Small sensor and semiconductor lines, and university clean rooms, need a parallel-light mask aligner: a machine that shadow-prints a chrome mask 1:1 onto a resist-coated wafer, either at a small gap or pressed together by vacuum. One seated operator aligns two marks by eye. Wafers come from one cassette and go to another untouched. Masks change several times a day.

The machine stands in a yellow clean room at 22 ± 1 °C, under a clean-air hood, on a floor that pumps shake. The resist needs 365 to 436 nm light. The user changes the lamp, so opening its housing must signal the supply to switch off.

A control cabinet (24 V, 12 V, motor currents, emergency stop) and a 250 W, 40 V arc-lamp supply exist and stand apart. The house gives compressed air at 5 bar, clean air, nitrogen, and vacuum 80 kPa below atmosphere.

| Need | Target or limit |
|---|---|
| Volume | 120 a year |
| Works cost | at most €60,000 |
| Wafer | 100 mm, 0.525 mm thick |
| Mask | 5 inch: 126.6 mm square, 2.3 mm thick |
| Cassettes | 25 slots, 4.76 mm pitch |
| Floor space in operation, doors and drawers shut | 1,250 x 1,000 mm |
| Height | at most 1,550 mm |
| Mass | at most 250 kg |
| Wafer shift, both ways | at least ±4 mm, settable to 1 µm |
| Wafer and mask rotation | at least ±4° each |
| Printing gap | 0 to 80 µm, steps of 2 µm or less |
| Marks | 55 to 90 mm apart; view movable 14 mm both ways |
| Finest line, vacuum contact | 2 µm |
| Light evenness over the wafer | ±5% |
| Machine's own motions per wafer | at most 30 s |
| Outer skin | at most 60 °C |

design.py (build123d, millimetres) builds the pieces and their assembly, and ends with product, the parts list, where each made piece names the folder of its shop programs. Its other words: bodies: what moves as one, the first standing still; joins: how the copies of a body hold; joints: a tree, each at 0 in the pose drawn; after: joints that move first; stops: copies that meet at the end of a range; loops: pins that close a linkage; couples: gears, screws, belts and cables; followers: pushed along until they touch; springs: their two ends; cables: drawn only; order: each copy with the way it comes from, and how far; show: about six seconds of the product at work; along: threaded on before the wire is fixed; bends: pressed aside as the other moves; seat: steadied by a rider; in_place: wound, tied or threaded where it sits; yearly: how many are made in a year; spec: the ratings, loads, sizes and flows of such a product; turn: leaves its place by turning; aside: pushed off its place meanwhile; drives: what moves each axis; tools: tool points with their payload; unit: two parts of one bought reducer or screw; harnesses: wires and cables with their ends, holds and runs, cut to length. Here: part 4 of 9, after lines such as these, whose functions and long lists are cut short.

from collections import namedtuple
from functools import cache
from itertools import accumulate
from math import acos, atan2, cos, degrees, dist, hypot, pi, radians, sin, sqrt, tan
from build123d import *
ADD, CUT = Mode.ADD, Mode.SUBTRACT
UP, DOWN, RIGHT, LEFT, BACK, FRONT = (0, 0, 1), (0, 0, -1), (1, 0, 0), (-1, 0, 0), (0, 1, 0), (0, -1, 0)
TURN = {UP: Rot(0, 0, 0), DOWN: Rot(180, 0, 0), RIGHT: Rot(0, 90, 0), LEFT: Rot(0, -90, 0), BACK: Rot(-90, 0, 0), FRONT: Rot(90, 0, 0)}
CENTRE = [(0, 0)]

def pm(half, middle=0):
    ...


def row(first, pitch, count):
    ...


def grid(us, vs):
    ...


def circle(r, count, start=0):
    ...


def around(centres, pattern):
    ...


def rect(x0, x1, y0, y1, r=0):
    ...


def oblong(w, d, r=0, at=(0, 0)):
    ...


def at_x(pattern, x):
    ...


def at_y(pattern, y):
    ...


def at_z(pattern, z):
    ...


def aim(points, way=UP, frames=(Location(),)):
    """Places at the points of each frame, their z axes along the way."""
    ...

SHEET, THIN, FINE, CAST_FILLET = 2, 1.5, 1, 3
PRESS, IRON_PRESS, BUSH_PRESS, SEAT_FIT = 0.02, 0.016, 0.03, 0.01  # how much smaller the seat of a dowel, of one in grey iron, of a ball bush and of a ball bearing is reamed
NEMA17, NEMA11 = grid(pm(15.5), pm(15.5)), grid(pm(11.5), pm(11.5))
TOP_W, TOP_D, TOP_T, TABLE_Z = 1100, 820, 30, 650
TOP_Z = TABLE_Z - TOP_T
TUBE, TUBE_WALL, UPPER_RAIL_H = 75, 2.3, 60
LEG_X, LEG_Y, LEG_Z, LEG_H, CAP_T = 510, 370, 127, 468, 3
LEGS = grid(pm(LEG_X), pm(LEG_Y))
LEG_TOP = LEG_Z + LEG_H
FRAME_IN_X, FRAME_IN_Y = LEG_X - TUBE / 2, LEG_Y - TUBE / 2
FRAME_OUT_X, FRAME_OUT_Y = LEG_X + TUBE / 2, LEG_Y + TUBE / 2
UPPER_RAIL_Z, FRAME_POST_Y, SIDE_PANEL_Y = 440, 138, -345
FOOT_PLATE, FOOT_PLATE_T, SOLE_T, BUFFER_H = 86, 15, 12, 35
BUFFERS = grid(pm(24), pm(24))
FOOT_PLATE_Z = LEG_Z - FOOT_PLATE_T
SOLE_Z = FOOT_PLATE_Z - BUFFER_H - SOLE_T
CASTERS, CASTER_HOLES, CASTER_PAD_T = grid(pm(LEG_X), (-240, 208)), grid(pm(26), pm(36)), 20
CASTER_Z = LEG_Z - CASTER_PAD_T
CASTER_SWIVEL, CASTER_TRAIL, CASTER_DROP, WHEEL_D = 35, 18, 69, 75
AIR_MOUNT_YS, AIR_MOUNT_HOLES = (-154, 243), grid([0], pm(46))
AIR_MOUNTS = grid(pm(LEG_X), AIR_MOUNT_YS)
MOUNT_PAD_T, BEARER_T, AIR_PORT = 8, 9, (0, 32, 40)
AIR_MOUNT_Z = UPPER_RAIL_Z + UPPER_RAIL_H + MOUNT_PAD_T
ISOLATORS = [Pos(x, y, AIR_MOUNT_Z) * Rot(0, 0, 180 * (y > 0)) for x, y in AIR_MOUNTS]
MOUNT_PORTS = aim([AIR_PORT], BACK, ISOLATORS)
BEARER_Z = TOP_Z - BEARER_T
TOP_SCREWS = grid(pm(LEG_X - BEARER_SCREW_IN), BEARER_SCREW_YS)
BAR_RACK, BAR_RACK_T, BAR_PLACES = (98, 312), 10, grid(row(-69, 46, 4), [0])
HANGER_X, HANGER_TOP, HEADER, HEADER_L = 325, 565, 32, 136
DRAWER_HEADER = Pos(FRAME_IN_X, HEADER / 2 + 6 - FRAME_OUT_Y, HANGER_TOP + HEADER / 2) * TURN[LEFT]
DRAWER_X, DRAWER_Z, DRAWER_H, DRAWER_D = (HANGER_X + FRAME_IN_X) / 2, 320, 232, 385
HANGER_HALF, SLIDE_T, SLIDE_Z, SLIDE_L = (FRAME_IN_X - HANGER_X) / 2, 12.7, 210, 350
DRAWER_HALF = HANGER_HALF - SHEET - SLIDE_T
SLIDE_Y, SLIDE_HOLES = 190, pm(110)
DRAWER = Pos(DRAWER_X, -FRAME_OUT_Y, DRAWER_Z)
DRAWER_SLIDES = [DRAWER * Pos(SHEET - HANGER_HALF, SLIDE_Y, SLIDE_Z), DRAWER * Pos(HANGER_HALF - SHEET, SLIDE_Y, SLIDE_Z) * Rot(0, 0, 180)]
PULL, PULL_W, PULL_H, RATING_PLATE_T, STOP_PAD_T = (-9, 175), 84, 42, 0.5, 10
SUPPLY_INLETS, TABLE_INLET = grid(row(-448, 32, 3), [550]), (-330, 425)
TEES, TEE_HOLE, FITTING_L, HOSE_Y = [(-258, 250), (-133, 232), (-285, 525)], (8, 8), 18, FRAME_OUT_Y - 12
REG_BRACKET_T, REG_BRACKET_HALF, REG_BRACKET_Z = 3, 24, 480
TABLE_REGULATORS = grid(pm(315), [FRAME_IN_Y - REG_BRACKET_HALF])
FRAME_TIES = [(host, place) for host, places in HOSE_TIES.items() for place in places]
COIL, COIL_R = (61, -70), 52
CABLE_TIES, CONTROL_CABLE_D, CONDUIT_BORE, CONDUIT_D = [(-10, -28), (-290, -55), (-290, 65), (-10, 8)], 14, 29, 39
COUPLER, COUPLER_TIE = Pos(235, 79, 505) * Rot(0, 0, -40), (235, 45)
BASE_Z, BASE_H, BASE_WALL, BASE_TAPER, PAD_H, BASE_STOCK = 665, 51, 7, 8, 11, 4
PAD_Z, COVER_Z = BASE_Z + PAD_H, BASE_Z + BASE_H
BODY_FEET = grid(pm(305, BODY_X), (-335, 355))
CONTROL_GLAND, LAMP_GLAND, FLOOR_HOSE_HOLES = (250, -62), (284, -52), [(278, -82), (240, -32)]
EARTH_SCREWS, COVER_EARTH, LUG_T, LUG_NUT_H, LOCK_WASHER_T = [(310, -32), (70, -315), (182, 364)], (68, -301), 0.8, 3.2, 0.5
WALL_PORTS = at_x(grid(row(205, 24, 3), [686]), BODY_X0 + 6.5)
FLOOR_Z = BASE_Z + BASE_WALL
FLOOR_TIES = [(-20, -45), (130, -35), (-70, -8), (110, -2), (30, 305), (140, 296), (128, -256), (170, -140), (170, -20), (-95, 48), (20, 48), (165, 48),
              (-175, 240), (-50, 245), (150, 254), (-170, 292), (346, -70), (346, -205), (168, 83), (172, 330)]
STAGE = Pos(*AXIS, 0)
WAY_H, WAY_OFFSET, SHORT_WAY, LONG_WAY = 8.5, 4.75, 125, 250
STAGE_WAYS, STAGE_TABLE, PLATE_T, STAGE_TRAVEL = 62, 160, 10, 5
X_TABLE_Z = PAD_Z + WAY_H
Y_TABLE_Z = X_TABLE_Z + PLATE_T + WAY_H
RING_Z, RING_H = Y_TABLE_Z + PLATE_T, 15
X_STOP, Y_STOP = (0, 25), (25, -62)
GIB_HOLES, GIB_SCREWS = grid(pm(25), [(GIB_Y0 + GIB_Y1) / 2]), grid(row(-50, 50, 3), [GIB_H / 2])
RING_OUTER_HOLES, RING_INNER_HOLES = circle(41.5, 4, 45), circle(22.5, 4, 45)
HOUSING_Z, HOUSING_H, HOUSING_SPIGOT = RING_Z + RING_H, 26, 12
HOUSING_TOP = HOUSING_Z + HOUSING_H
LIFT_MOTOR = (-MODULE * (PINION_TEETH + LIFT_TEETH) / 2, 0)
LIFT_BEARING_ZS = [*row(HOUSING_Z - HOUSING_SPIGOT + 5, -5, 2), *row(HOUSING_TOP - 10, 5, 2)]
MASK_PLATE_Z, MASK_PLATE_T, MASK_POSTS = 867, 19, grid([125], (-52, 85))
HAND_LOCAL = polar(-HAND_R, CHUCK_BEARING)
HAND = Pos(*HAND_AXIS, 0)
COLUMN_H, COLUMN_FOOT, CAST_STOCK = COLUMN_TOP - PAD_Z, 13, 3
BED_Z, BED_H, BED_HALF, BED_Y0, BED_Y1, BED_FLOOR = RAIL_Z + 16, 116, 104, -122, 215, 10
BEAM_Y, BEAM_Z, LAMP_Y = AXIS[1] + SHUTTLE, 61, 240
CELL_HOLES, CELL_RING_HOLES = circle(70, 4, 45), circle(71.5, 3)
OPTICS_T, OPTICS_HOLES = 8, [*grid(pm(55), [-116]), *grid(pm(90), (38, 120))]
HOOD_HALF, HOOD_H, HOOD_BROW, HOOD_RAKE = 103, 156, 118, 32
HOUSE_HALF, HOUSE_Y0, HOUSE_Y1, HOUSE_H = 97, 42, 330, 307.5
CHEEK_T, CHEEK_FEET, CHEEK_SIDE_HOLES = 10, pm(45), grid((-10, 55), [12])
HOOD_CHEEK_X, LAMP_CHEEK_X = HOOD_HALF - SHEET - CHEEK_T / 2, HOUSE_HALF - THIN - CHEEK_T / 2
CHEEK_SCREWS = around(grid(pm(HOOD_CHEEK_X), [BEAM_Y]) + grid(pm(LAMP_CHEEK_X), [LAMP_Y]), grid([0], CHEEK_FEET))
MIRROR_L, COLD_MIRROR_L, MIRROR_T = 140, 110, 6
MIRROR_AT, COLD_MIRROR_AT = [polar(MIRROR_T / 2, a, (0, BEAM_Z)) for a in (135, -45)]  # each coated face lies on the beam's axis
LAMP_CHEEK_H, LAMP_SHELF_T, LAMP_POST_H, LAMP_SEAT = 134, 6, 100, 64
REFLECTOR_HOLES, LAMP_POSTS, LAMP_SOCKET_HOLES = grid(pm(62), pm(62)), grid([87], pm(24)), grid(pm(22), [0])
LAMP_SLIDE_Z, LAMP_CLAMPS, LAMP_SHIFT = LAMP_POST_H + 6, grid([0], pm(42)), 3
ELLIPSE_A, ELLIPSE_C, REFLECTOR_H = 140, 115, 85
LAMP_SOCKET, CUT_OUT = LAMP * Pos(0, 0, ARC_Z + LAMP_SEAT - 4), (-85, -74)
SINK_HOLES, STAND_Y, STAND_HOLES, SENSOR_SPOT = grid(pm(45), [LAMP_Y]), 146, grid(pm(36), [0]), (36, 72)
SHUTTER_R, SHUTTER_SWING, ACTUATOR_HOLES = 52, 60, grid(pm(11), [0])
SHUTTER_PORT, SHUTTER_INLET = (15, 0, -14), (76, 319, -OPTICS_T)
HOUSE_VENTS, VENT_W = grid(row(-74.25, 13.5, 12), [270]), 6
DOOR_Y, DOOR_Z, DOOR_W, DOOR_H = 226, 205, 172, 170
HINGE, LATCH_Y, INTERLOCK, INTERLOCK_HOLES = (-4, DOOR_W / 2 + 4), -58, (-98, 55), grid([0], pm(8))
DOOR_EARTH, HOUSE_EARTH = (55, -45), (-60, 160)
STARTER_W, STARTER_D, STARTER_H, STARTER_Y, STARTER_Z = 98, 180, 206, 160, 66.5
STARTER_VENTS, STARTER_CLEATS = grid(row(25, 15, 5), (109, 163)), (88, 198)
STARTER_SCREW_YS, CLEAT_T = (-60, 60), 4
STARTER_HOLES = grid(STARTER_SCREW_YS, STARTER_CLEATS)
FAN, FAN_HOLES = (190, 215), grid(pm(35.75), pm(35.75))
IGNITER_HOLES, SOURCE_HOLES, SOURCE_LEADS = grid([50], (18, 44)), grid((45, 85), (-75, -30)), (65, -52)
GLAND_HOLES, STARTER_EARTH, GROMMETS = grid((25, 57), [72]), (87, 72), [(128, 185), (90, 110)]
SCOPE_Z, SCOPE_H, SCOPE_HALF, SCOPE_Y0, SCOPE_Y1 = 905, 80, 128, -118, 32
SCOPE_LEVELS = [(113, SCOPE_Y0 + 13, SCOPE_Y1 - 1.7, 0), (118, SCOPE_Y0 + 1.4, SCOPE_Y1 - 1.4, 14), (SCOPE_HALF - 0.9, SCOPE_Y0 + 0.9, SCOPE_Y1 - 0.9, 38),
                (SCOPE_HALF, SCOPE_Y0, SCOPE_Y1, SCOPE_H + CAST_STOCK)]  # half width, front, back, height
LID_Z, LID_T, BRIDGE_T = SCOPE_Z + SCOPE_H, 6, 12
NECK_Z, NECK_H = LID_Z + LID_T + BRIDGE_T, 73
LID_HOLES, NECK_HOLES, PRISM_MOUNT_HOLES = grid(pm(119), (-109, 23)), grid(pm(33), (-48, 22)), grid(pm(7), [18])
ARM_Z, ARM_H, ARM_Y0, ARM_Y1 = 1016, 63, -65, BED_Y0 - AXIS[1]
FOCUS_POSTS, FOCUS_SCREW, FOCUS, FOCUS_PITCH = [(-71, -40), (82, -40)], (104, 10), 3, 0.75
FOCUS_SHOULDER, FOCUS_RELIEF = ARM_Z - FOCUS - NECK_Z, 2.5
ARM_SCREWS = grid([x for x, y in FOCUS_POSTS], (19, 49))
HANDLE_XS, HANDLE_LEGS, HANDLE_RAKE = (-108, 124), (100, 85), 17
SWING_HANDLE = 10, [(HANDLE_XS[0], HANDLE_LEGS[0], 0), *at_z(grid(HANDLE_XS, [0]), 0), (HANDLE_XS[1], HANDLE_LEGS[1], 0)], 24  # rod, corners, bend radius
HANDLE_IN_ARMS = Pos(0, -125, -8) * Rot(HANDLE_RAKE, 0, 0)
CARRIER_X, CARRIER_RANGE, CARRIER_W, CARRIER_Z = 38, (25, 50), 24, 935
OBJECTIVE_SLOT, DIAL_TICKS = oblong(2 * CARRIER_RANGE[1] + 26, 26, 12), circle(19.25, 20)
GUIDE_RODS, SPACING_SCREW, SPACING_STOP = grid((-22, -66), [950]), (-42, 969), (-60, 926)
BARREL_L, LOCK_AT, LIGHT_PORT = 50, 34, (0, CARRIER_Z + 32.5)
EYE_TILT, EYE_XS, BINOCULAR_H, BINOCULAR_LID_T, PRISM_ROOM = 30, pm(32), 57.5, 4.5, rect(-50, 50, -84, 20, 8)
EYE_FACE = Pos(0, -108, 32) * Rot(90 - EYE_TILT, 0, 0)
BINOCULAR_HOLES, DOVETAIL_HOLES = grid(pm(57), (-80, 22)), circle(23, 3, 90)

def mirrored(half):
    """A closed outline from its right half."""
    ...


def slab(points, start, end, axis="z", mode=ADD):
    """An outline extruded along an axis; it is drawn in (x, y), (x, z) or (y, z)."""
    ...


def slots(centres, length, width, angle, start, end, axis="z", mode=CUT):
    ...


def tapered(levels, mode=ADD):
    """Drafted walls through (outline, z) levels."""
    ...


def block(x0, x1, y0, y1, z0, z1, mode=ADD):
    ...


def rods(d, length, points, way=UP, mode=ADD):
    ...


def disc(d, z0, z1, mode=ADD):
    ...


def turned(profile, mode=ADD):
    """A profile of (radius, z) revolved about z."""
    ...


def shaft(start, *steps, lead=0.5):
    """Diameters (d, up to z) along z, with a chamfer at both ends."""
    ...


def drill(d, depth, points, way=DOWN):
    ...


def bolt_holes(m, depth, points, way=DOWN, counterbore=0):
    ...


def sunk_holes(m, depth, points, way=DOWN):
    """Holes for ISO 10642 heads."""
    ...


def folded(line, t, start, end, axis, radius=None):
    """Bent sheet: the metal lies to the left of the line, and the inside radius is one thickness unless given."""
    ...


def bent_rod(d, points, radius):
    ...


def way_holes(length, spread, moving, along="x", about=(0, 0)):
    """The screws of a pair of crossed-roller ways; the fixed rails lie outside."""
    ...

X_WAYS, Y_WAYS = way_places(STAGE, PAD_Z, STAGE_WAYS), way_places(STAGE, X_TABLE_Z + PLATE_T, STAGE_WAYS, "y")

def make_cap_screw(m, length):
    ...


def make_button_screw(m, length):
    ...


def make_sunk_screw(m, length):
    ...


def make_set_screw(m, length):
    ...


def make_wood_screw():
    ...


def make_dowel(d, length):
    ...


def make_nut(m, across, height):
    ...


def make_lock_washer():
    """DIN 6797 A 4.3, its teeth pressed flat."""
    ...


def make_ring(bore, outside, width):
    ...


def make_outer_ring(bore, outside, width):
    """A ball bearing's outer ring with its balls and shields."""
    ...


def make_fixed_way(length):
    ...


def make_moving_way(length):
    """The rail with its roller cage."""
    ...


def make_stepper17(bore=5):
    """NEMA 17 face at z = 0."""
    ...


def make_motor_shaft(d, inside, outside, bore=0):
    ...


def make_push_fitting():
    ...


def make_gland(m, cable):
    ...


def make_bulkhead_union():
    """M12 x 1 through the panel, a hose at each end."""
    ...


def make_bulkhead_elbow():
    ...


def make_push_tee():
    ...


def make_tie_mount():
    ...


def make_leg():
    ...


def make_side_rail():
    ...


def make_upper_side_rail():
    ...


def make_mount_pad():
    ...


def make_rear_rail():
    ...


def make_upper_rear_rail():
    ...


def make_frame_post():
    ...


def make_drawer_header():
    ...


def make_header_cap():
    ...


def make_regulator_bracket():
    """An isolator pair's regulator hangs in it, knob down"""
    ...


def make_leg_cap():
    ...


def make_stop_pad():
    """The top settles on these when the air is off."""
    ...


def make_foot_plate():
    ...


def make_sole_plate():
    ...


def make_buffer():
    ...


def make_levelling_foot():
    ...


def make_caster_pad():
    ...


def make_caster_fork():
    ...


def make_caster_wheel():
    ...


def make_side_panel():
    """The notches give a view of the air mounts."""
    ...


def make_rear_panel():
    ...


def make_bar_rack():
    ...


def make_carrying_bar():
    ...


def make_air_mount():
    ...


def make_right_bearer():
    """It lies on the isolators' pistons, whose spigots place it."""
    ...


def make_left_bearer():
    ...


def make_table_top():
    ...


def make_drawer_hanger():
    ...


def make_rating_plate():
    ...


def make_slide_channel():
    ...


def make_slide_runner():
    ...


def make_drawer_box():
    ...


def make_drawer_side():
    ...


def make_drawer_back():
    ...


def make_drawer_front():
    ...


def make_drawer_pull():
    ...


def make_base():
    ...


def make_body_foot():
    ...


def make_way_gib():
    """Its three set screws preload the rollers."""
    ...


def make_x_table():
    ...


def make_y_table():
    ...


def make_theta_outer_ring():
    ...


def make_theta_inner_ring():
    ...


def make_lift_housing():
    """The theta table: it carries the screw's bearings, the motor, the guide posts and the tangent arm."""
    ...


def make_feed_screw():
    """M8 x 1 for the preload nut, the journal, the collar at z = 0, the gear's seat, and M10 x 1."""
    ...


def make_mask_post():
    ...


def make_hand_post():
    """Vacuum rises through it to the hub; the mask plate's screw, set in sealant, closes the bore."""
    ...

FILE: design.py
@cache
def make_collimator_ring():
    with BuildPart() as p:
        turned(rect(65.5, 75, 0, 2))
        bolt_holes(3, 2, at_z(CELL_RING_HOLES, 2))
    return p.part


@cache
def make_optics_plate():
    with BuildPart() as p:
        slab(rect(*pm(BED_HALF), BED_Y0, HOUSE_Y1, 5), -OPTICS_T, 0)
        drill(130, OPTICS_T, [(0, BEAM_Y, 0)])
        bolt_holes(4, OPTICS_T, at_z(OPTICS_HOLES, 0), counterbore=4.5)
        bolt_holes(4, OPTICS_T, at_z(CHEEK_SCREWS + around([(0, STAND_Y)], STAND_HOLES), -OPTICS_T), UP, counterbore=4.5)
        drill(4, OPTICS_T, at_z([*SINK_HOLES, SENSOR_SPOT], 0))
        drill(12, OPTICS_T, [SHUTTER_INLET], UP)
        slots(grid(row(-60, 20, 7), [303]), 34, 10, 90, -OPTICS_T, 0)  # cooling air inlet
    return p.part


def cheek_details(mirror_at, length):
    """The groove for a mirror at 45 degrees, on both faces so that one piece serves either side; silicone beds the glass in it."""
    for x in pm(CHEEK_T / 2):
        slots([mirror_at], length + MIRROR_T + 2.5, MIRROR_T + 0.1, 45, x - 4, x + 4, "x")
    drill(4, 9, at_z(grid([0], CHEEK_FEET), 0), UP)
    drill(4, CHEEK_T, at_x(CHEEK_SIDE_HOLES, CHEEK_T / 2), LEFT)


@cache
def make_mirror_cheek():
    with BuildPart() as p:
        slab([(-68, 0), (68, 0), (68, 126, 4), (44, 126, 4), (-68, 18, 4)], *pm(CHEEK_T / 2), "x")
        cheek_details(MIRROR_AT, MIRROR_L)
    return p.part


@cache
def make_lamp_cheek():
    with BuildPart() as p:
        block(*pm(CHEEK_T / 2), -68, 68, 0, LAMP_CHEEK_H)
        cheek_details(COLD_MIRROR_AT, COLD_MIRROR_L)
        drill(4, 12, at_z(grid([0], CHEEK_FEET), LAMP_CHEEK_H))
        drill(50, CHEEK_T, [(CHEEK_T / 2, -26, 86)], LEFT)
    return p.part


@cache
def make_flat_mirror(cheek_x, length):
    with BuildPart() as p:
        block(*pm(cheek_x - 2.05), *pm(length / 2), *pm(MIRROR_T / 2))
    return p.part


@cache
def make_heat_sink():
    with BuildPart() as p:
        block(-52, 52, -25, 40, 0, 4)
        for x in row(-35, 7, 11):
            block(*pm(1, x), -25, 40, 4, 20)
        bolt_holes(4, 4, at_z(around([(0, -LAMP_Y)], SINK_HOLES), 4))
    return p.part


@cache
def make_lamp_shelf():
    with BuildPart() as p:
        slab(oblong(2 * LAMP_CHEEK_X + CHEEK_T - 1, 164, 4), -LAMP_SHELF_T, 0)
        disc(146, -LAMP_SHELF_T, 0, CUT)
        bolt_holes(4, LAMP_SHELF_T, at_z(grid(pm(LAMP_CHEEK_X), CHEEK_FEET), 0))
        sunk_holes(4, LAMP_SHELF_T, at_z(LAMP_POSTS, -LAMP_SHELF_T), UP)
        drill(4, LAMP_SHELF_T, at_z([*REFLECTOR_HOLES, CUT_OUT], 0))
    return p.part


@cache
def make_reflector():
    """The arc burns at its first focus; the second lies in the fly's-eye lens."""
    with BuildPart() as p:
        minor = sqrt(ELLIPSE_A**2 - ELLIPSE_C**2)
        slab(oblong(156, 156, 30), 0, 2)
        for wall, mode in ((1.5, ADD), (0, CUT)):
            with BuildSketch(Plane.XZ):
                with Locations((0, REFLECTOR_H - ELLIPSE_A)):
                    Ellipse(minor + wall, ELLIPSE_A + wall)
                Rectangle(100, 100, align=Align.MIN, mode=Mode.INTERSECT)
            revolve(axis=Axis.Z, mode=mode)
        disc(34, 0, 100, CUT)
        bolt_holes(4, 2, at_z(REFLECTOR_HOLES, 2))
    return p.part


@cache
def make_lamp_post():
    with BuildPart() as p:
        shaft(0, (10, LAMP_POST_H))
        drill(4, 12, [(0, 0, 0)], UP)
        drill(4, 12, [(0, 0, LAMP_POST_H)])
    return p.part


@cache
def make_lamp_bridge():
    """A fork, open toward the door, through which the lamp is tilted out on its slide"""
    with BuildPart() as p:
        slab([(93, -32, 4), (93, 32, 4), (24, 52, 10), (-24, 52, 4), (-24, -52, 4), (24, -52, 10)], 0, 6)
        slots([(-15, 0)], 60, 30, 0, 0, 6)
        bolt_holes(4, 6, at_z(LAMP_POSTS, 6))
        drill(5, 6, at_z(LAMP_CLAMPS, 6))
    return p.part


@cache
def make_lamp_slide():
    """Shifted under its two clamp screws, it centres the arc in the reflector"""
    with BuildPart() as p:
        slab(oblong(44, 108, 4), 0, 5)
        disc(40, 5, 24)
        disc(32, 0, 24, CUT)
        slots(around(LAMP_CLAMPS, [(15, 0)]), 35 + 2 * LAMP_SHIFT, 5 + 2 * LAMP_SHIFT, 0, 0, 5)
        drill(3, 5, [(-20, 0, 18)], RIGHT)
    return p.part


@cache
def make_lamp_sleeve():
    """Screwed up or down by its knurled rim, it brings the arc to the focus"""
    with BuildPart() as p:
        shaft(0, (32, 22), (30.5, 24), (56, 30))
        disc(24.5, 0, 30, CUT)
        drill(4, 6, at_z(LAMP_SOCKET_HOLES, 30))
    return p.part


@cache
def make_lamp_socket():
    with BuildPart() as p:
        shaft(0, (24, 22), (54, 28))
        disc(14, 0, 4, CUT)
        disc(5, 4, 16, CUT)
        bolt_holes(4, 6, at_z(LAMP_SOCKET_HOLES, 28))
    return p.part


@cache
def make_cut_out():
    with BuildPart() as p:
        shaft(-5, (4, 0), (16, 12))
    return p.part


@cache
def make_grommet():
    with BuildPart() as p:
        turned([(5, -THIN - 2), (7, -THIN - 2), (7.8, -THIN), (7, -THIN), (7, 0), (9, 0), (9, 2, 1), (5, 2)])
    return p.part


@cache
def make_mercury_lamp():
    """The arc is at z = 0."""
    with BuildPart() as p:
        seat = LAMP_SEAT
        shaft(-seat - 6, (4, -seat), (13, 22 - seat), (9, seat - 22), (13, seat), (5, seat + 10))
        Sphere(10)
    return p.part


@cache
def make_integrator_stand():
    with BuildPart() as p:
        slab(mirrored([(45, 0), (45, 70, 6), (20, BEAM_Z + SHUTTER_R + 17, 6)]), -6, 6, "y")
        drill(50, 12, [(0, -6, BEAM_Z)], BACK)
        drill(8, 12, [(0, -6, BEAM_Z + SHUTTER_R)], BACK)
        bolt_holes(3, 12, at_y(around([(0, BEAM_Z + SHUTTER_R)], ACTUATOR_HOLES), -6), BACK)
        drill(4, 12, at_z(STAND_HOLES, 0), UP)
        drill(4, 21, [(45, 0, BEAM_Z)], LEFT)
    return p.part


@cache
def make_integrator_barrel():
    with BuildPart() as p:
        turned([(18, 0), (28, 0), (28, 8), (24.98, 8), (24.98, 50), (21.05, 50), (21.05, 40), (20.05, 40), (20.05, 3), (18, 3)])
    return p.part


@cache
def make_flys_eye():
    """Nineteen lenslets."""
    with BuildPart() as p:
        disc(40, 0, 18)
        with Locations(*at_z(CENTRE + circle(7.5, 6) + circle(13, 6, 30) + circle(15, 6), 12)):
            Sphere(7, arc_size1=55, align=None)
    return p.part


@cache
def make_shutter_actuator():
    with BuildPart() as p:
        shaft(-26, (30, 0))
        disc(4.1, -20, 0, CUT)
        drill(3, 6, at_z(ACTUATOR_HOLES, 0))
        drill(5, 5, [SHUTTER_PORT], LEFT)
    return p.part


@cache
def make_shutter_hub():
    with BuildPart() as p:
        shaft(0, (14, 9), lead=0.3)
        disc(4, 0, 9, CUT)
        drill(3, 6, [(7, 0, 4.5)], LEFT)
    return p.part


@cache
def make_shutter_blade():
    with BuildPart() as p:
        slab([(-8, -9, 6), (8, -9, 6), (16, SHUTTER_R - 15), (-16, SHUTTER_R - 15)], 0, FINE)
        rods(50, FINE, [(0, SHUTTER_R, 0)])
        disc(4.5, 0, FINE, CUT)
    return p.part


@cache
def make_light_sensor():
    with BuildPart() as p:
        slab([(-20, 0), (8, 0), (8, 3), (-10, 3), (-10, 44), (-20, 44)], -6, 6, "y")
        rods(8, 5, [(-15, 6, 38)], BACK)
        bolt_holes(4, 3, [(0, 0, 3)])
    return p.part


@cache
def make_hood():
    with BuildPart() as p:
        folded([(HOUSE_Y0, HOOD_H), (BED_Y0 + HOOD_RAKE, HOOD_H), (BED_Y0, HOOD_BROW), (BED_Y0, 0)], SHEET, *pm(HOOD_HALF - SHEET), "x", 4)
    return p.part


@cache
def make_hood_side():
    with BuildPart() as p:
        slab([(HOUSE_Y0, 0), (HOUSE_Y0, HOOD_H), (BED_Y0 + HOOD_RAKE, HOOD_H, 6), (BED_Y0, HOOD_BROW, 6), (BED_Y0, 0)], *pm(SHEET / 2), "x")
        bolt_holes(4, SHEET, at_x(around([(BEAM_Y, 0)], CHEEK_SIDE_HOLES), SHEET / 2), LEFT)
    return p.part


@cache
def make_lamphouse_front():
    """The front and the left wall."""
    with BuildPart() as p:
        x = -HOUSE_HALF
        folded([(x, HOUSE_Y1 - THIN), (x, HOUSE_Y0), (HOUSE_HALF, HOUSE_Y0)], THIN, 0, HOUSE_H, "z")
        slots(HOUSE_VENTS, 36, VENT_W, 90, HOUSE_Y0, HOUSE_Y0 + THIN, "y")
        drill(96, THIN, [(0, HOUSE_Y0, BEAM_Z)], BACK)
        slab(oblong(DOOR_W - 20, DOOR_H - 20, 6, (DOOR_Y, DOOR_Z)), x, x + THIN, "x", CUT)
        bolt_holes(4, THIN, at_x(around([(LAMP_Y, 0)], CHEEK_SIDE_HOLES), x), RIGHT)
        bolt_holes(3, THIN, at_x(around([(DOOR_Y, DOOR_Z)], around([INTERLOCK], INTERLOCK_HOLES)), x), RIGHT)
    return p.part


@cache
def make_lamphouse_rear():
    """The right wall and the back."""
    with BuildPart() as p:
        x = HOUSE_HALF
        folded([(x, HOUSE_Y0 + THIN), (x, HOUSE_Y1), (-x, HOUSE_Y1)], THIN, 0, HOUSE_H, "z")
        slots(HOUSE_VENTS, 36, VENT_W, 90, HOUSE_Y1 - THIN, HOUSE_Y1, "y")
        bolt_holes(4, THIN, at_y([HOUSE_EARTH], HOUSE_Y1), FRONT)
        drill(76, THIN, at_x([FAN], x), LEFT)
        drill(14, THIN, at_x(GROMMETS, x), LEFT)
        bolt_holes(4, THIN, at_x(around([(LAMP_Y, 0)], CHEEK_SIDE_HOLES) + around([FAN], FAN_HOLES) + around([(STARTER_Y, STARTER_Z)], STARTER_HOLES), x), LEFT)
    return p.part


@cache
def make_lamphouse_roof():
    with BuildPart() as p:
        slab(rect(*pm(HOUSE_HALF), HOUSE_Y0, HOUSE_Y1, 3), 0, THIN)
    return p.part


@cache
def make_baffle():
    """It lets the air out of the vents and keeps the light in."""
    with BuildPart() as p:
        folded([(12, 302), (12, 240), (0, 240), (0, 222)], FINE, -88, 88, "x")
    return p.part


@cache
def make_lamp_door():
    with BuildPart() as p:
        slab(oblong(DOOR_W, DOOR_H, 4), -THIN, 0, "x")
        drill(16.1, THIN, [(0, LATCH_Y, 0)], LEFT)
        bolt_holes(4, THIN, at_x([DOOR_EARTH], 0), LEFT)
    return p.part


@cache
def make_hinge_leaf():
    """The leaf on the wall, with the pin; the axis is z."""
    with BuildPart() as p:
        block(2.5, 4, 0, 12, -75, 75)
        disc(2, -75, 75)
        for z in (-75, -15, 45):
            disc(5, z, z + 30)
            block(0, 4, 0, 1.5, z, z + 30)
    return p.part


@cache
def make_hinge_flap():
    with BuildPart() as p:
        block(1, 2.5, -18, -3, -75, 75)
        for z in (-44.9, 15.1):
            disc(4.9, z, z + 29.8)
            block(1, 2.4, -3, 0, z, z + 29.8)
        disc(2.06, -75, 75, CUT)
    return p.part


@cache
def make_latch_body():
    with BuildPart() as p:
        shaft(-6, (16, 0), (20, 3), lead=0.3)
        disc(8.1, -6, 3, CUT)
    return p.part


@cache
def make_latch_wing():
    with BuildPart() as p:
        shaft(-6.05, (8, 3.05), (16, 6), lead=0.2)
        block(-2, 2, -12, 12, 6, 16)
        block(-2.6, 2.6, -2.6, 2.6, -7.9, -6.05)
        disc(4, -8, 2, CUT)
    return p.part


@cache
def make_latch_cam():
    with BuildPart() as p:
        grip = -2 * THIN - 0.4  # door, wall and their paint
        slab([(6, -8), (6, -6.05), (-14, -6.05), (-18, grip), (-26, grip), (-26, grip - 2), (-19, grip - 2), (-15, -8)], -6, 6, "x")
        for side in (-1, 1):
            slab([(2.5 * side, grip), (6 * side, grip), (6 * side, grip - 1)], -26, -14, "y", CUT)  # lead-in
        block(-2.62, 2.62, -2.62, 2.62, -8, -6, CUT)
    return p.part


@cache
def make_interlock():
    with BuildPart() as p:
        block(0, 10, -8, 8, -14, 14)
        drill(3, 8, at_x(INTERLOCK_HOLES, 0), RIGHT)
    return p.part


def make_interlock_leaf():
    """The shut door presses it in by 1.2."""
    with BuildPart() as p:
        tip, t = -THIN - 1.2, 0.4
        slab([(4, 8), (4 + t, 8), (4 + t, 27 + t), (tip + t, 27 + t), (tip + t, 32), (tip, 32), (tip, 27), (4, 27)], -2, 2)
    return p.part


@cache
def make_starter_box():
    with BuildPart() as p:
        y = STARTER_D / 2
        folded([(0, -y), (STARTER_W, -y), (STARTER_W, y), (0, y)], THIN, 0, STARTER_H, "z")
        slots(STARTER_VENTS, 40, VENT_W, 90, -y, y, "y")
    return p.part


@cache
def make_starter_roof():
    with BuildPart() as p:
        y = STARTER_D / 2
        slab([(0, -y), (STARTER_W, -y, 3), (STARTER_W, y, 3), (0, y)], 0, THIN)
    return p.part


@cache
def make_starter_floor():
    with BuildPart() as p:
        add(make_starter_roof())
        bolt_holes(4, THIN, at_z([*IGNITER_HOLES, *SOURCE_HOLES, STARTER_EARTH], THIN))
        drill(16.3, THIN, at_z([*GLAND_HOLES, SOURCE_LEADS], THIN))
    return p.part


@cache
def make_starter_cleat():
    with BuildPart() as p:
        block(0, CLEAT_T, *pm(STARTER_D / 2 - THIN), -6, 6)
        drill(4, CLEAT_T, at_x(grid(STARTER_SCREW_YS, [0]), 0), RIGHT)
    return p.part


@cache
def make_igniter():
    with BuildPart() as p:
        slab(rect(20, 80, -18, 52, 4), 0, 70)
        drill(4, 8, at_z(IGNITER_HOLES, 0), UP)
    return p.part


@cache
def make_fan():
    with BuildPart() as p:
        slab(oblong(80, 80, 4), 0, 25)
        disc(76, 0, 25, CUT)
        disc(32, 0, 23)
        with PolarLocations(27, 4, 45):
            block(-12, 12, -2, 2, 0, 3)
        with Locations(*[Rot(0, 0, a) * Pos(25.5, 0, 14) * Rot(40, 0, 0) for a in row(0, 360 / 7, 7)]):
            Box(22, 18, 1.2)
        drill(4, 10, at_z(FAN_HOLES, 0), UP)
    return p.part


@cache
def make_light_source():
    with BuildPart() as p:
        slab(rect(30, 112, -90, 10, 4), -114, 0)
        for z in row(-95, 12, 7):
            block(110, 112, -75, -5, z, z + 5, CUT)
        drill(4, 8, at_z(SOURCE_HOLES, 0))
    return p.part


# ---------------------------------------------------------------- microscope
def scope_room():
    return [(rect(6 - x, x - 6, y0 + 5, y1 - 5, 4), max(z, 5)) for x, y0, y1, z in SCOPE_LEVELS]


@cache
def scope_casting():
    """With stock on its rim and on both cheeks."""
    with BuildPart() as p:
        top = SCOPE_H + CAST_STOCK
        tapered([(rect(-x, x, y0, y1, 6), z) for x, y0, y1, z in SCOPE_LEVELS])
        with BuildPart(mode=Mode.PRIVATE) as room:
            tapered(scope_room())
            fillet(room.edges().group_by(Axis.Z)[0], CAST_FILLET)
        add(room.part, mode=CUT)
        for at in LID_HOLES:
            tapered([(oblong(12.5, 12.5, 3, at), 40), (oblong(11, 11, 2, at), top)])
        cheek = [(108, 113, 5), (109, 123, 14), (110, 123.5, 26), (111, SCOPE_HALF + 2, 38), (114, SCOPE_HALF + CAST_STOCK, top)]
        for side in (-1, 1):
            tapered([(rect(*sorted((side * inner, side * outer)), *pm(48 + z / 50, -27)), z) for inner, outer, z in cheek])
    return p.part


@cache
def make_scope_housing():
    with BuildPart() as p:
        add(scope_casting())
        block(*pm(SCOPE_HALF), -200, 200, 0, SCOPE_H, Mode.INTERSECT)
        drop = lambda pattern: around([(0, -SCOPE_Z)], pattern)
        for side, way in ((-1, RIGHT), (1, LEFT)):
            drill(16, 20, at_x(drop([SPACING_SCREW]), side * SCOPE_HALF), way)
            drill(8, 20, at_x(drop(GUIDE_RODS), side * SCOPE_HALF), way)
            drill(4, 22, at_x(drop([SPACING_STOP]), side * SCOPE_HALF), way)
        drill(12, 20, at_x(drop([LIGHT_PORT]), SCOPE_HALF), LEFT)
        slab(OBJECTIVE_SLOT, 0, 5, mode=CUT)
        drill(4, 12, at_z(LID_HOLES, SCOPE_H))
    return p.part


@cache
def make_scope_lid():
    with BuildPart() as p:
        slab(rect(*pm(SCOPE_HALF), SCOPE_Y0, SCOPE_Y1, 6), 0, LID_T)
        chamfer(p.edges().group_by(Axis.Z)[-1], 2)
        disc(28, 0, LID_T, CUT)
        sunk_holes(4, LID_T, at_z(LID_HOLES, LID_T))
        sunk_holes(3, LID_T, at_z(PRISM_MOUNT_HOLES, LID_T))
        sunk_holes(5, LID_T, at_z(NECK_HOLES + FOCUS_POSTS, 0), UP)
    return p.part


@cache
def make_focus_bridge():
    with BuildPart() as p:
        slab([(-109, SCOPE_Y0 + 8, 8), (106, SCOPE_Y0 + 8, 6), (115, SCOPE_Y0 + 20, 6), (115, 14, 6), (104, SCOPE_Y1, 6), (-109, SCOPE_Y1, 8)], 0, BRIDGE_T)
        disc(28, 0, BRIDGE_T, CUT)
        bolt_holes(5, BRIDGE_T, at_z(NECK_HOLES + FOCUS_POSTS, BRIDGE_T))
        drill(14, BRIDGE_T, at_z([FOCUS_SCREW], BRIDGE_T))
        drill(17.2, 2, at_z([FOCUS_SCREW], 0), UP)
    return p.part


@cache
def make_focus_nut():
    with BuildPart() as p:
        shaft(0, (17, 2), (14.03, BRIDGE_T), lead=0.3)
        disc(8, 0, BRIDGE_T, CUT)
    return p.part


@cache
def make_focus_post():
    with BuildPart() as p:
        top = ARM_Z + 57 + FOCUS - NECK_Z
        r, root = 11.97 / 2, 5.7
        relief = [(root, FOCUS_SHOULDER, 0.8), (root, FOCUS_SHOULDER + 1.4), (r, FOCUS_SHOULDER + FOCUS_RELIEF)]  # DIN 509 E 0.8 x 0.3
        turned([(0, 0), (9.5, 0), (10, 0.5), (10, FOCUS_SHOULDER), *relief, (r, top - 0.5), (r - 0.5, top), (0, top)])
        drill(5, 12, [(0, 0, 0)], UP)
        drill(8, 16, [(0, 0, top)])
    return p.part


@cache
def make_focus_screw():
    """The knurled knob bears on the arm at z = 0; M8 x 0.75 at the lower end."""
    with BuildPart() as p:
        top = ARM_Z + ARM_H
        shaft(NECK_Z - 8.5 - top, (8, NECK_Z + 4 - top), (7.96, 0), (20, 24), lead=0.6)
    return p.part


@cache
def make_focus_collar():
    with BuildPart() as p:
        shaft(0, (17, 7), lead=0.3)
        disc(8.05, 0, 7, CUT)
        drill(3, 5.5, [(8.5, 0, 3.5)], LEFT)
    return p.part


def arm_details(post, handle_x, leg):
    drill(21 - BUSH_PRESS, ARM_H, at_z([post], ARM_H))
    drill(6, 16, at_y([s for s in ARM_SCREWS if s[0] == post[0]], ARM_Y1), FRONT)
    with Locations(HANDLE_IN_ARMS):
        drill(SWING_HANDLE[0] + 0.2, leg, [(handle_x, leg, 0)], FRONT)
        drill(4, 30, [(handle_x, leg - 8, -4)])


@cache
def make_left_arm():
    with BuildPart() as p:
        slab([(-93, ARM_Y0, 3), (-49, ARM_Y0, 3), (-49, ARM_Y1, 3), (-93, ARM_Y1)], 0, ARM_H)
        slab([(-90, 0), (-90, 80, 3), (-96, 80), (-147, 50, 4), (-147, 24, 4), (-122, 0)], ARM_Y0 + 15, ARM_Y1, "y")
        arm_details(FOCUS_POSTS[0], HANDLE_XS[0], HANDLE_LEGS[0])
    return p.part


@cache
def make_right_arm():
    with BuildPart() as p:
        slab(rect(62, 135, ARM_Y0, ARM_Y1, 3), 0, ARM_H)
        drill(8, ARM_H, at_z([FOCUS_SCREW], ARM_H))
        arm_details(FOCUS_POSTS[1], HANDLE_XS[1], HANDLE_LEGS[1])
    return p.part


@cache
def make_swing_handle():
    with BuildPart() as p:
        bent_rod(*SWING_HANDLE)
    return p.part


@cache
def make_neck():
    with BuildPart() as p:
        slab(rect(-43, 43, -60, 32, 4), 0, NECK_H)
        chamfer(p.edges().group_by(Axis.Z)[-1], 2)
        disc(36, 0, NECK_H, CUT)
        drill(5, 12, at_z(NECK_HOLES, 0), UP)
        drill(5, 26, [(43, 0, 43)], LEFT)
    return p.part


@cache
def make_clamp_screw():
    with BuildPart() as p:
        shaft(0, (5, 30), (20, 40))
    return p.part


@cache
def make_dovetail():
    with BuildPart() as p:
        shaft(-50, (35.95, -10), (58, 0))
        disc(26, -50, 0, CUT)
        bolt_holes(3, 10, at_z(DOVETAIL_HOLES, -10), UP, counterbore=4)
    return p.part


@cache
def make_binocular_body():
    with BuildPart() as p:
        h = BINOCULAR_H
        face = lambda z: (-108 + (z - 32) * tan(radians(EYE_TILT)), z)
        slab([(-65, 0), (30, 0), (30, h), face(h), face(14)], -66, 66, "x")
        slab(mirrored([(56, 0), (66, 28), (66, h)]), -130, 30, "y", Mode.INTERSECT)
        slab(PRISM_ROOM, 12, h, mode=CUT)
        disc(26, 0, 12, CUT)
        with Locations(EYE_FACE):
            for d, depth in ((26, 10), (16, 34)):
                drill(d, depth, at_z(grid(EYE_XS, [0]), 0))
            drill(3, 8, at_z(grid([0], pm(9)), 0))
        drill(3, 9, at_z(DOVETAIL_HOLES, 0), UP)
        drill(3, 9, at_z(BINOCULAR_HOLES, h))
    return p.part


@cache
def make_binocular_prisms():
    with BuildPart() as p:
        slab([(-72, 0), (14, 0), (-14, 30), (-72, 30)], -14, 14, "x")
        block(-44, 44, -72, -50, 0, 22)
    return p.part


@cache
def make_binocular_lid():
    with BuildPart() as p:
        t = BINOCULAR_LID_T
        slab(rect(-66, 66, -92, 30, 2), 0, t)
        disc(24, 0, t, CUT)
        sunk_holes(3, t, at_z(BINOCULAR_HOLES, t))
    return p.part

@cache
def make_photo_tube():
    with BuildPart() as p:
        shaft(-5.5, (24, -1.2), (22.9, 0), (33, 42), (27, 83))
        disc(20, -5.5, 83, CUT)
        disc(23.2, 53, 83, CUT)
    return p.part


@cache
def make_eyepiece_tube():
    with BuildPart() as p:
        shaft(-8, (26, -1.2), (24.9, 0), (34, 42))
        disc(23.2, -8, 42, CUT)  # ISO 8038 eyepiece, 23.2
    return p.part


@cache
def make_eyepiece():
    with BuildPart() as p:
        turned([(0, -24), (11.58, -24), (11.58, 0), (13, 0), (13, 14), (14.5, 14), (14.5, 38, 2), (9, 38), (9, 35), (0, 35)])
    return p.part


@cache
def make_bridge_cover():
    with BuildPart() as p:
        slab([(-17, 0), (17, 0), (17, 46, 4), (2, 46, 4), (-17, 14, 4)], -13, 13, "x")
        drill(6.5, 40, at_z(grid([0], pm(9)), 46))
        bolt_holes(3, 6, at_z(grid([0], pm(9)), 6))
    return p.part


@cache
def make_prism_mount():
    """It hangs from the lid, and stops the carriers at their closest."""
    with BuildPart() as p:
        slab([(24, 0), (12, 0), (12, -40), (-11, -40), (-11, -46), (24, -46)], *pm(CARRIER_RANGE[0] - CARRIER_W / 2), "x")
        drill(3, 9, at_z(PRISM_MOUNT_HOLES, 0))
    return p.part


@cache
def make_joining_prism():
    with BuildPart() as p:
        slab([(-12, 0), (12, 0), (12, 1), (0, 13), (-12, 1)], -8, 8, "y")
    return p.part


@cache
def make_objective_carrier():
    with BuildPart() as p:
        slab([(-74, -15), (-13, -15), (-13, 0), (11, 0), (11, 10), (-13, 10), (-13, 44), (-74, 44)], *pm(CARRIER_W / 2), "x")
        for d, holes in ((8.01, GUIDE_RODS), (8, [SPACING_SCREW])):
            drill(d, CARRIER_W, at_x(around([(0, -CARRIER_Z)], holes), CARRIER_W / 2), LEFT)
        disc(16, 0, 7, CUT)
        disc(11, 0, 10, CUT)
    return p.part


@cache
def make_objective():
    with BuildPart() as p:
        turned([(0, -34), (5, -34), (10, -27), (10, 0), (8, 0), (8, 5), (0, 5)])
    return p.part


@cache
def make_beam_splitter():
    """A cube with the relay lens cemented to its inner face."""
    with BuildPart() as p:
        block(-7.5, 7.5, -7.5, 7.5, 0, 15)
        rods(12, 4, [(7.5, 0, 7.5)], RIGHT)
    return p.part


@cache
def make_light_cube():
    """It sends half of the viewing light down the right objective, and lets the rest through."""
    with BuildPart() as p:
        block(-7.5, 7.5, -7.5, 7.5, 0, 15)
    return p.part


@cache
def make_light_prism():
    """It turns that rest down the left objective."""
    with BuildPart() as p:
        slab([(-7.5, 0), (7.5, 0), (7.5, 15)], -7.5, 7.5, "y")
    return p.part


@cache
def make_guide_rod():
    with BuildPart() as p:
        shaft(-SCOPE_HALF, (7.98, SCOPE_HALF - 14), (8.03, SCOPE_HALF))
    return p.part


@cache
def make_knob_barrel():
    with BuildPart() as p:
        shaft(-16, (16, -2), (14.5, 0), (42, BARREL_L), lead=1)
        disc(6, -16, BARREL_L, CUT)
        drill(4, 19, [(21, 0, LOCK_AT)], LEFT)
    return p.part


@cache
def make_spacing_screw():
    """M8 x 1 in the carrier; the collar bears on the barrel's inner end."""
    with BuildPart() as p:
        shaft(CARRIER_RANGE[0] - CARRIER_W / 2 - SCOPE_HALF, (8, -20), (13, -16.03), (5.97, BARREL_L + 26))
    return p.part


@cache
def make_spacing_dial():
    with BuildPart() as p:
        shaft(0, (38, 10))
        disc(6, 0, 10, CUT)
        drill(1, 4.5, at_z(DIAL_TICKS, 0), UP)
    return p.part


@cache
def make_spacing_knob():
    with BuildPart() as p:
        turned([(0, 0), (18, 0), (18, 20), (14, 30, 3), (0, 30)])
        disc(6, 0, 18, CUT)
        drill(4, 16, [(18, 0, 9)], LEFT)
    return p.part


@cache
def make_lock_screw():
    with BuildPart() as p:
        shaft(0, (4, 22), (8, 26), (28, 37))
    return p.part


@cache
def make_lock_pin():
    with BuildPart() as p:
        shaft(0, (4, 22), (7, 37))
    return p.part


@cache
def make_spacing_stop():
    with BuildPart() as p:
        shaft(0, (3, 12), (4, 76), (8, 80), (14, 88))
    return p.part


@cache
def make_light_port():
    """A right-angle condenser that takes the light guide from behind."""
    with BuildPart() as p:
        rods(12, 10, [(-10, 0, 0)], RIGHT)
        rods(16, 40, [(0, 0, 0)], RIGHT)
        rods(20, 64, [(40, 0, -10)])
        rods(16, 18, [(40, 0, 42)], BACK)
    return p.part


# ---------------------------------------------------------------- assembly
if __name__ == "__main__":
    assembly = Compound(children=[
        # Table
        *[p * make_leg() for p in aim(at_z(LEGS, LEG_Z))],  # Leg
        *[p * make_side_rail() for p in aim(at_y(grid(pm(LEG_X), [LEG_Z + TUBE / 2]), -FRAME_IN_Y), BACK)],  # Side rail
        *[p * make_upper_side_rail() for p in aim(at_y(grid(pm(LEG_X), [UPPER_RAIL_Z + UPPER_RAIL_H / 2]), -FRAME_IN_Y), BACK)],  # Upper side rail
        Pos(-FRAME_IN_X, LEG_Y, LEG_Z + TUBE / 2) * TURN[RIGHT] * make_rear_rail(),  # Rear rail-1
        *[p * make_frame_post() for p in aim(at_z(grid(pm(LEG_X), [FRAME_POST_Y]), LEG_Z + TUBE))],  # Frame post
        Pos(-FRAME_IN_X, LEG_Y, UPPER_RAIL_Z + UPPER_RAIL_H / 2) * TURN[RIGHT] * make_upper_rear_rail(),  # Upper rear rail-1
        *[p * make_mount_pad() for p in aim(at_z(AIR_MOUNTS, AIR_MOUNT_Z - MOUNT_PAD_T))],  # Mount pad
        *[p * make_leg_cap() for p in aim(at_z(LEGS, LEG_TOP))],  # Leg cap
        *[p * make_foot_plate() for p in aim(at_z(LEGS, FOOT_PLATE_Z))],  # Foot plate
        *[p * make_caster_pad() for p in aim(at_z(CASTERS, CASTER_Z))],  # Caster pad
        Pos(*BAR_RACK, LEG_Z - BAR_RACK_T) * make_bar_rack(),  # Bar rack-1
        DRAWER * make_drawer_hanger(),  # Drawer hanger-1
        DRAWER_HEADER * make_drawer_header(),  # Drawer header-1
        DRAWER_HEADER * Pos(0, 0, HEADER_L) * make_header_cap(),  # Header cap-1
        *[p * make_regulator_bracket() for p in aim(at_z(TABLE_REGULATORS, REG_BRACKET_Z))],  # Regulator bracket
        *[p * make_side_panel() for p in aim([(-FRAME_OUT_X - THIN, 0, LEG_Z), (FRAME_OUT_X, 0, LEG_Z)])],  # Side panel
        Pos(0, FRAME_OUT_Y, LEG_Z) * make_rear_panel(),  # Rear panel-1
        *[p * make_buffer() for p in aim(at_z(around(LEGS, BUFFERS), SOLE_Z + SOLE_T))],  # Buffer
        *[p * make_sole_plate() for p in aim(at_z(LEGS, SOLE_Z))],  # Sole plate
        *[p * make_cap_screw(8, 20) for p in aim(at_z(around(LEGS, BUFFERS), SOLE_Z), DOWN)],  # Cap screw M8x20
        *[p * make_nut(16, 24, 8) for p in aim(at_z(LEGS, SOLE_Z - 8))],  # Foot nut
        *[p * make_levelling_foot() for p in aim(at_z(LEGS, 0))],  # Levelling foot
        *[p * make_caster_fork() for p in aim(at_z(CASTERS, CASTER_Z))],  # Caster
        *[p * Rot(0, 0, CASTER_SWIVEL) * Pos(CASTER_TRAIL, 0, -CASTER_DROP) * TURN[BACK] * make_caster_wheel() for p in aim(at_z(CASTERS, CASTER_Z))],  # Caster wheel
        *[p * make_cap_screw(8, 16) for p in aim(at_z(around(CASTERS, CASTER_HOLES), CASTER_Z - 4), DOWN)],  # Cap screw M8x16
        *[p * make_carrying_bar() for p in aim(at_z(around([BAR_RACK], BAR_PLACES), LEG_Z))],  # Carrying bar
        *[p * make_slide_channel() for p in DRAWER_SLIDES],  # Slide channel
        *[p * make_slide_runner() for p in DRAWER_SLIDES],  # Slide runner
        DRAWER * make_drawer_box(),  # Drawer box-1
        DRAWER * Pos(DRAWER_HALF, 0, 0) * make_drawer_side(),  # Drawer side-1
        DRAWER * Pos(0, DRAWER_D, 0) * make_drawer_back(),  # Drawer back-1
        DRAWER * make_drawer_front(),  # Drawer front-1
        DRAWER * Pos(PULL[0], -SHEET, PULL[1]) * TURN[FRONT] * make_drawer_pull(),  # Drawer pull-1
        *[p * make_button_screw(4, 6) for p in aim(at_x(grid(SLIDE_HOLES, [0]), SLIDE_T + THIN), RIGHT, DRAWER_SLIDES)],  # Button screw M4x6
        *[p * make_button_screw(4, 6) for p in aim(at_x(grid(SLIDE_HOLES, [0]), -SHEET), LEFT, DRAWER_SLIDES)],  # Button screw M4x6
        DRAWER * Pos(-HANGER_HALF, 152, 213) * make_rating_plate(),  # Rating plate-1
        *[p * make_air_mount() for p in ISOLATORS],  # Air mount
        *[p * make_cap_screw(6, 10) for p in aim(at_z(around(AIR_MOUNTS, AIR_MOUNT_HOLES), AIR_MOUNT_Z + 4))],  # Cap screw M6x10
        *[p * make_push_fitting() for p in MOUNT_PORTS],  # Mount fitting
        *[p * make_bulkhead_union() for p in aim(at_y(SUPPLY_INLETS, FRAME_OUT_Y), FRONT)],  # Supply inlet
        *[p * make_bulkhead_elbow() for p in aim(at_y([TABLE_INLET], FRAME_OUT_Y), FRONT)],  # Table inlet
        *[p * make_nut(12, 17, 4) for p in aim(at_y([*SUPPLY_INLETS, TABLE_INLET], FRAME_OUT_Y + THIN), BACK)],  # Inlet nut
        *[p * make_push_tee() for p in aim(at_y(TEES, FRAME_OUT_Y), FRONT)],  # Tee
        *[p * make_cap_screw(3, 16) for p in aim(at_y(around(TEES, [TEE_HOLE]), HOSE_Y), FRONT)],  # Cap screw M3x16
        *[p * make_nut(3, 5.5, 2.4) for p in aim(at_y(around(TEES, [TEE_HOLE]), FRAME_OUT_Y + THIN), BACK)],  # Tee nut
        *[p * make_stop_pad() for p in aim(at_z(LEGS, LEG_TOP + CAP_T))],  # Stop pad
        Pos(0, 0, TOP_Z) * make_table_top(),  # Table top-1
        Pos(-LEG_X, 0, BEARER_Z) * make_left_bearer(),  # Left bearer-1
        Pos(LEG_X, 0, BEARER_Z) * make_right_bearer(),  # Right bearer-1
        *[p * make_wood_screw() for p in aim(at_z(TOP_SCREWS, BEARER_Z), DOWN)],  # Top screw
        *[p * make_tie_mount() for p in aim([(-FRAME_OUT_X - THIN, -327, 578)], LEFT) + aim(at_z([COIL, COUPLER_TIE, *CABLE_TIES], TOP_Z), DOWN)],  # Tie mount
        *[p * make_tie_mount() for host, p in FRAME_TIES],  # Tie mount
        # Base
        Pos(0, 0, BASE_Z) * make_base(),  # Base-1
        *[p * make_body_foot() for p in aim(at_z(BODY_FEET, TABLE_Z))],  # Body foot
        *[p * make_tie_mount() for p in aim(at_z(FLOOR_TIES, FLOOR_Z))],  # Tie mount
        Pos(*CONTROL_GLAND, PAD_Z) * make_gland(20, 14),  # Control gland-1
        Pos(*LAMP_GLAND, PAD_Z) * make_gland(16, 9),  # Lamp gland-1
        *[p * make_lock_washer() for p in aim(at_z(EARTH_SCREWS, PAD_Z + LUG_T))],  # Lock washer
        *[p * make_cap_screw(4, 10) for p in aim(at_z(EARTH_SCREWS, PAD_Z + LUG_T + LOCK_WASHER_T))],  # Earth screw
        *[p * make_bulkhead_union() for p in aim(WALL_PORTS, LEFT)],  # Wall union
        *[p * make_mask_post() for p in aim(at_z(MASK_POSTS, PAD_Z), UP, [STAGE])],  # Mask post
        HAND * Pos(0, 0, PAD_Z) * make_hand_post(),  # Hand post-1
        *[p * make_cap_screw(8, 25) for p in aim(at_z([*MASK_POSTS, HAND_LOCAL], BASE_Z), DOWN, [STAGE])],  # Cap screw M8x25
        # Alignment stage
        STAGE * Pos(*X_STOP, BASE_Z) * make_dowel(6, 28),  # X stop pin-1
        *[p * make_fixed_way(SHORT_WAY) for p in X_WAYS],  # X fixed way
        *[p * make_moving_way(SHORT_WAY) for p in X_WAYS],  # X moving way
        *[p * make_way_gib() for p in X_WAYS],  # Way gib
        *[p * make_cap_screw(3, 10) for p in aim(at_z(GIB_HOLES, 4.8), UP, X_WAYS)],  # Cap screw M3x10
        *[p * make_set_screw(4, 8) for p in aim(at_y(GIB_SCREWS, 17), BACK, X_WAYS)],  # Set screw M4x8
        *[p * make_cap_screw(3, 10) for p in aim(at_z(way_holes(SHORT_WAY, STAGE_WAYS, False), PAD_Z + 4.8), UP, [STAGE])],  # Cap screw M3x10
        STAGE * Pos(0, 0, X_TABLE_Z) * make_x_table(),  # X table-1
        *[p * make_cap_screw(4, 12) for p in aim(at_z(way_holes(SHORT_WAY, STAGE_WAYS, True), PAD_Z + WAY_H + PLATE_T - 4.5), UP, [STAGE])],  # Cap screw M4x12
        STAGE * Pos(*Y_STOP, X_TABLE_Z + 1) * make_dowel(6, 28),  # Y stop pin-1
        *[p * make_fixed_way(SHORT_WAY) for p in Y_WAYS],  # Y fixed way
        *[p * make_moving_way(SHORT_WAY) for p in Y_WAYS],  # Y moving way
        *[p * make_way_gib() for p in Y_WAYS],  # Way gib
        *[p * make_cap_screw(3, 10) for p in aim(at_z(GIB_HOLES, 4.8), UP, Y_WAYS)],  # Cap screw M3x10
        *[p * make_set_screw(4, 8) for p in aim(at_y(GIB_SCREWS, 17), BACK, Y_WAYS)],  # Set screw M4x8
        *[p * make_cap_screw(3, 10) for p in aim(at_z(way_holes(SHORT_WAY, STAGE_WAYS, False, "y"), X_TABLE_Z + PLATE_T + 4.8), UP, [STAGE])],  # Cap screw M3x10
        STAGE * Pos(0, 0, Y_TABLE_Z) * make_y_table(),  # Y table-1
        *[p * make_cap_screw(4, 12) for p in aim(at_z(way_holes(SHORT_WAY, STAGE_WAYS, True, "y"), X_TABLE_Z + PLATE_T + WAY_H + PLATE_T - 4.5), UP, [STAGE])],  # Cap screw M4x12
        STAGE * Pos(0, 0, RING_Z) * make_theta_outer_ring(),  # Theta outer ring-1
        STAGE * Pos(0, 0, RING_Z) * make_theta_inner_ring(),  # Theta inner ring-1
        *[p * make_cap_screw(4, 20) for p in aim(at_z(RING_OUTER_HOLES, HOUSING_Z - 4.5), UP, [STAGE])],  # Cap screw M4x20
        STAGE * Pos(0, 0, HOUSING_Z) * make_lift_housing(),  # Lift housing-1
        *[STAGE * Pos(0, 0, z) * make_ring(8, 10.6, 5) for z in LIFT_BEARING_ZS],  # Screw bearing inner ring
        *[STAGE * Pos(0, 0, z) * make_outer_ring(10.7, 16, 5) for z in LIFT_BEARING_ZS],  # Screw bearing outer ring
        STAGE * Pos(0, 0, HOUSING_TOP) * make_feed_screw(),  # Feed screw-1
        STAGE * Pos(0, 0, HOUSING_Z - HOUSING_SPIGOT - 4) * make_nut(8, 13, 4),  # Preload nut-1
        STAGE * Pos(*LIFT_MOTOR, HOUSING_TOP - 4) * make_stepper17(),  # Lift motor-1
        STAGE * Pos(*LIFT_MOTOR, HOUSING_TOP - 4) * make_motor_shaft(5, 29, 20),  # Lift motor shaft-1
        *[p * make_sunk_screw(3, 8) for p in aim(at_z(around([LIFT_MOTOR], NEMA17), HOUSING_TOP), UP, [STAGE])],  # Sunk screw M3x8
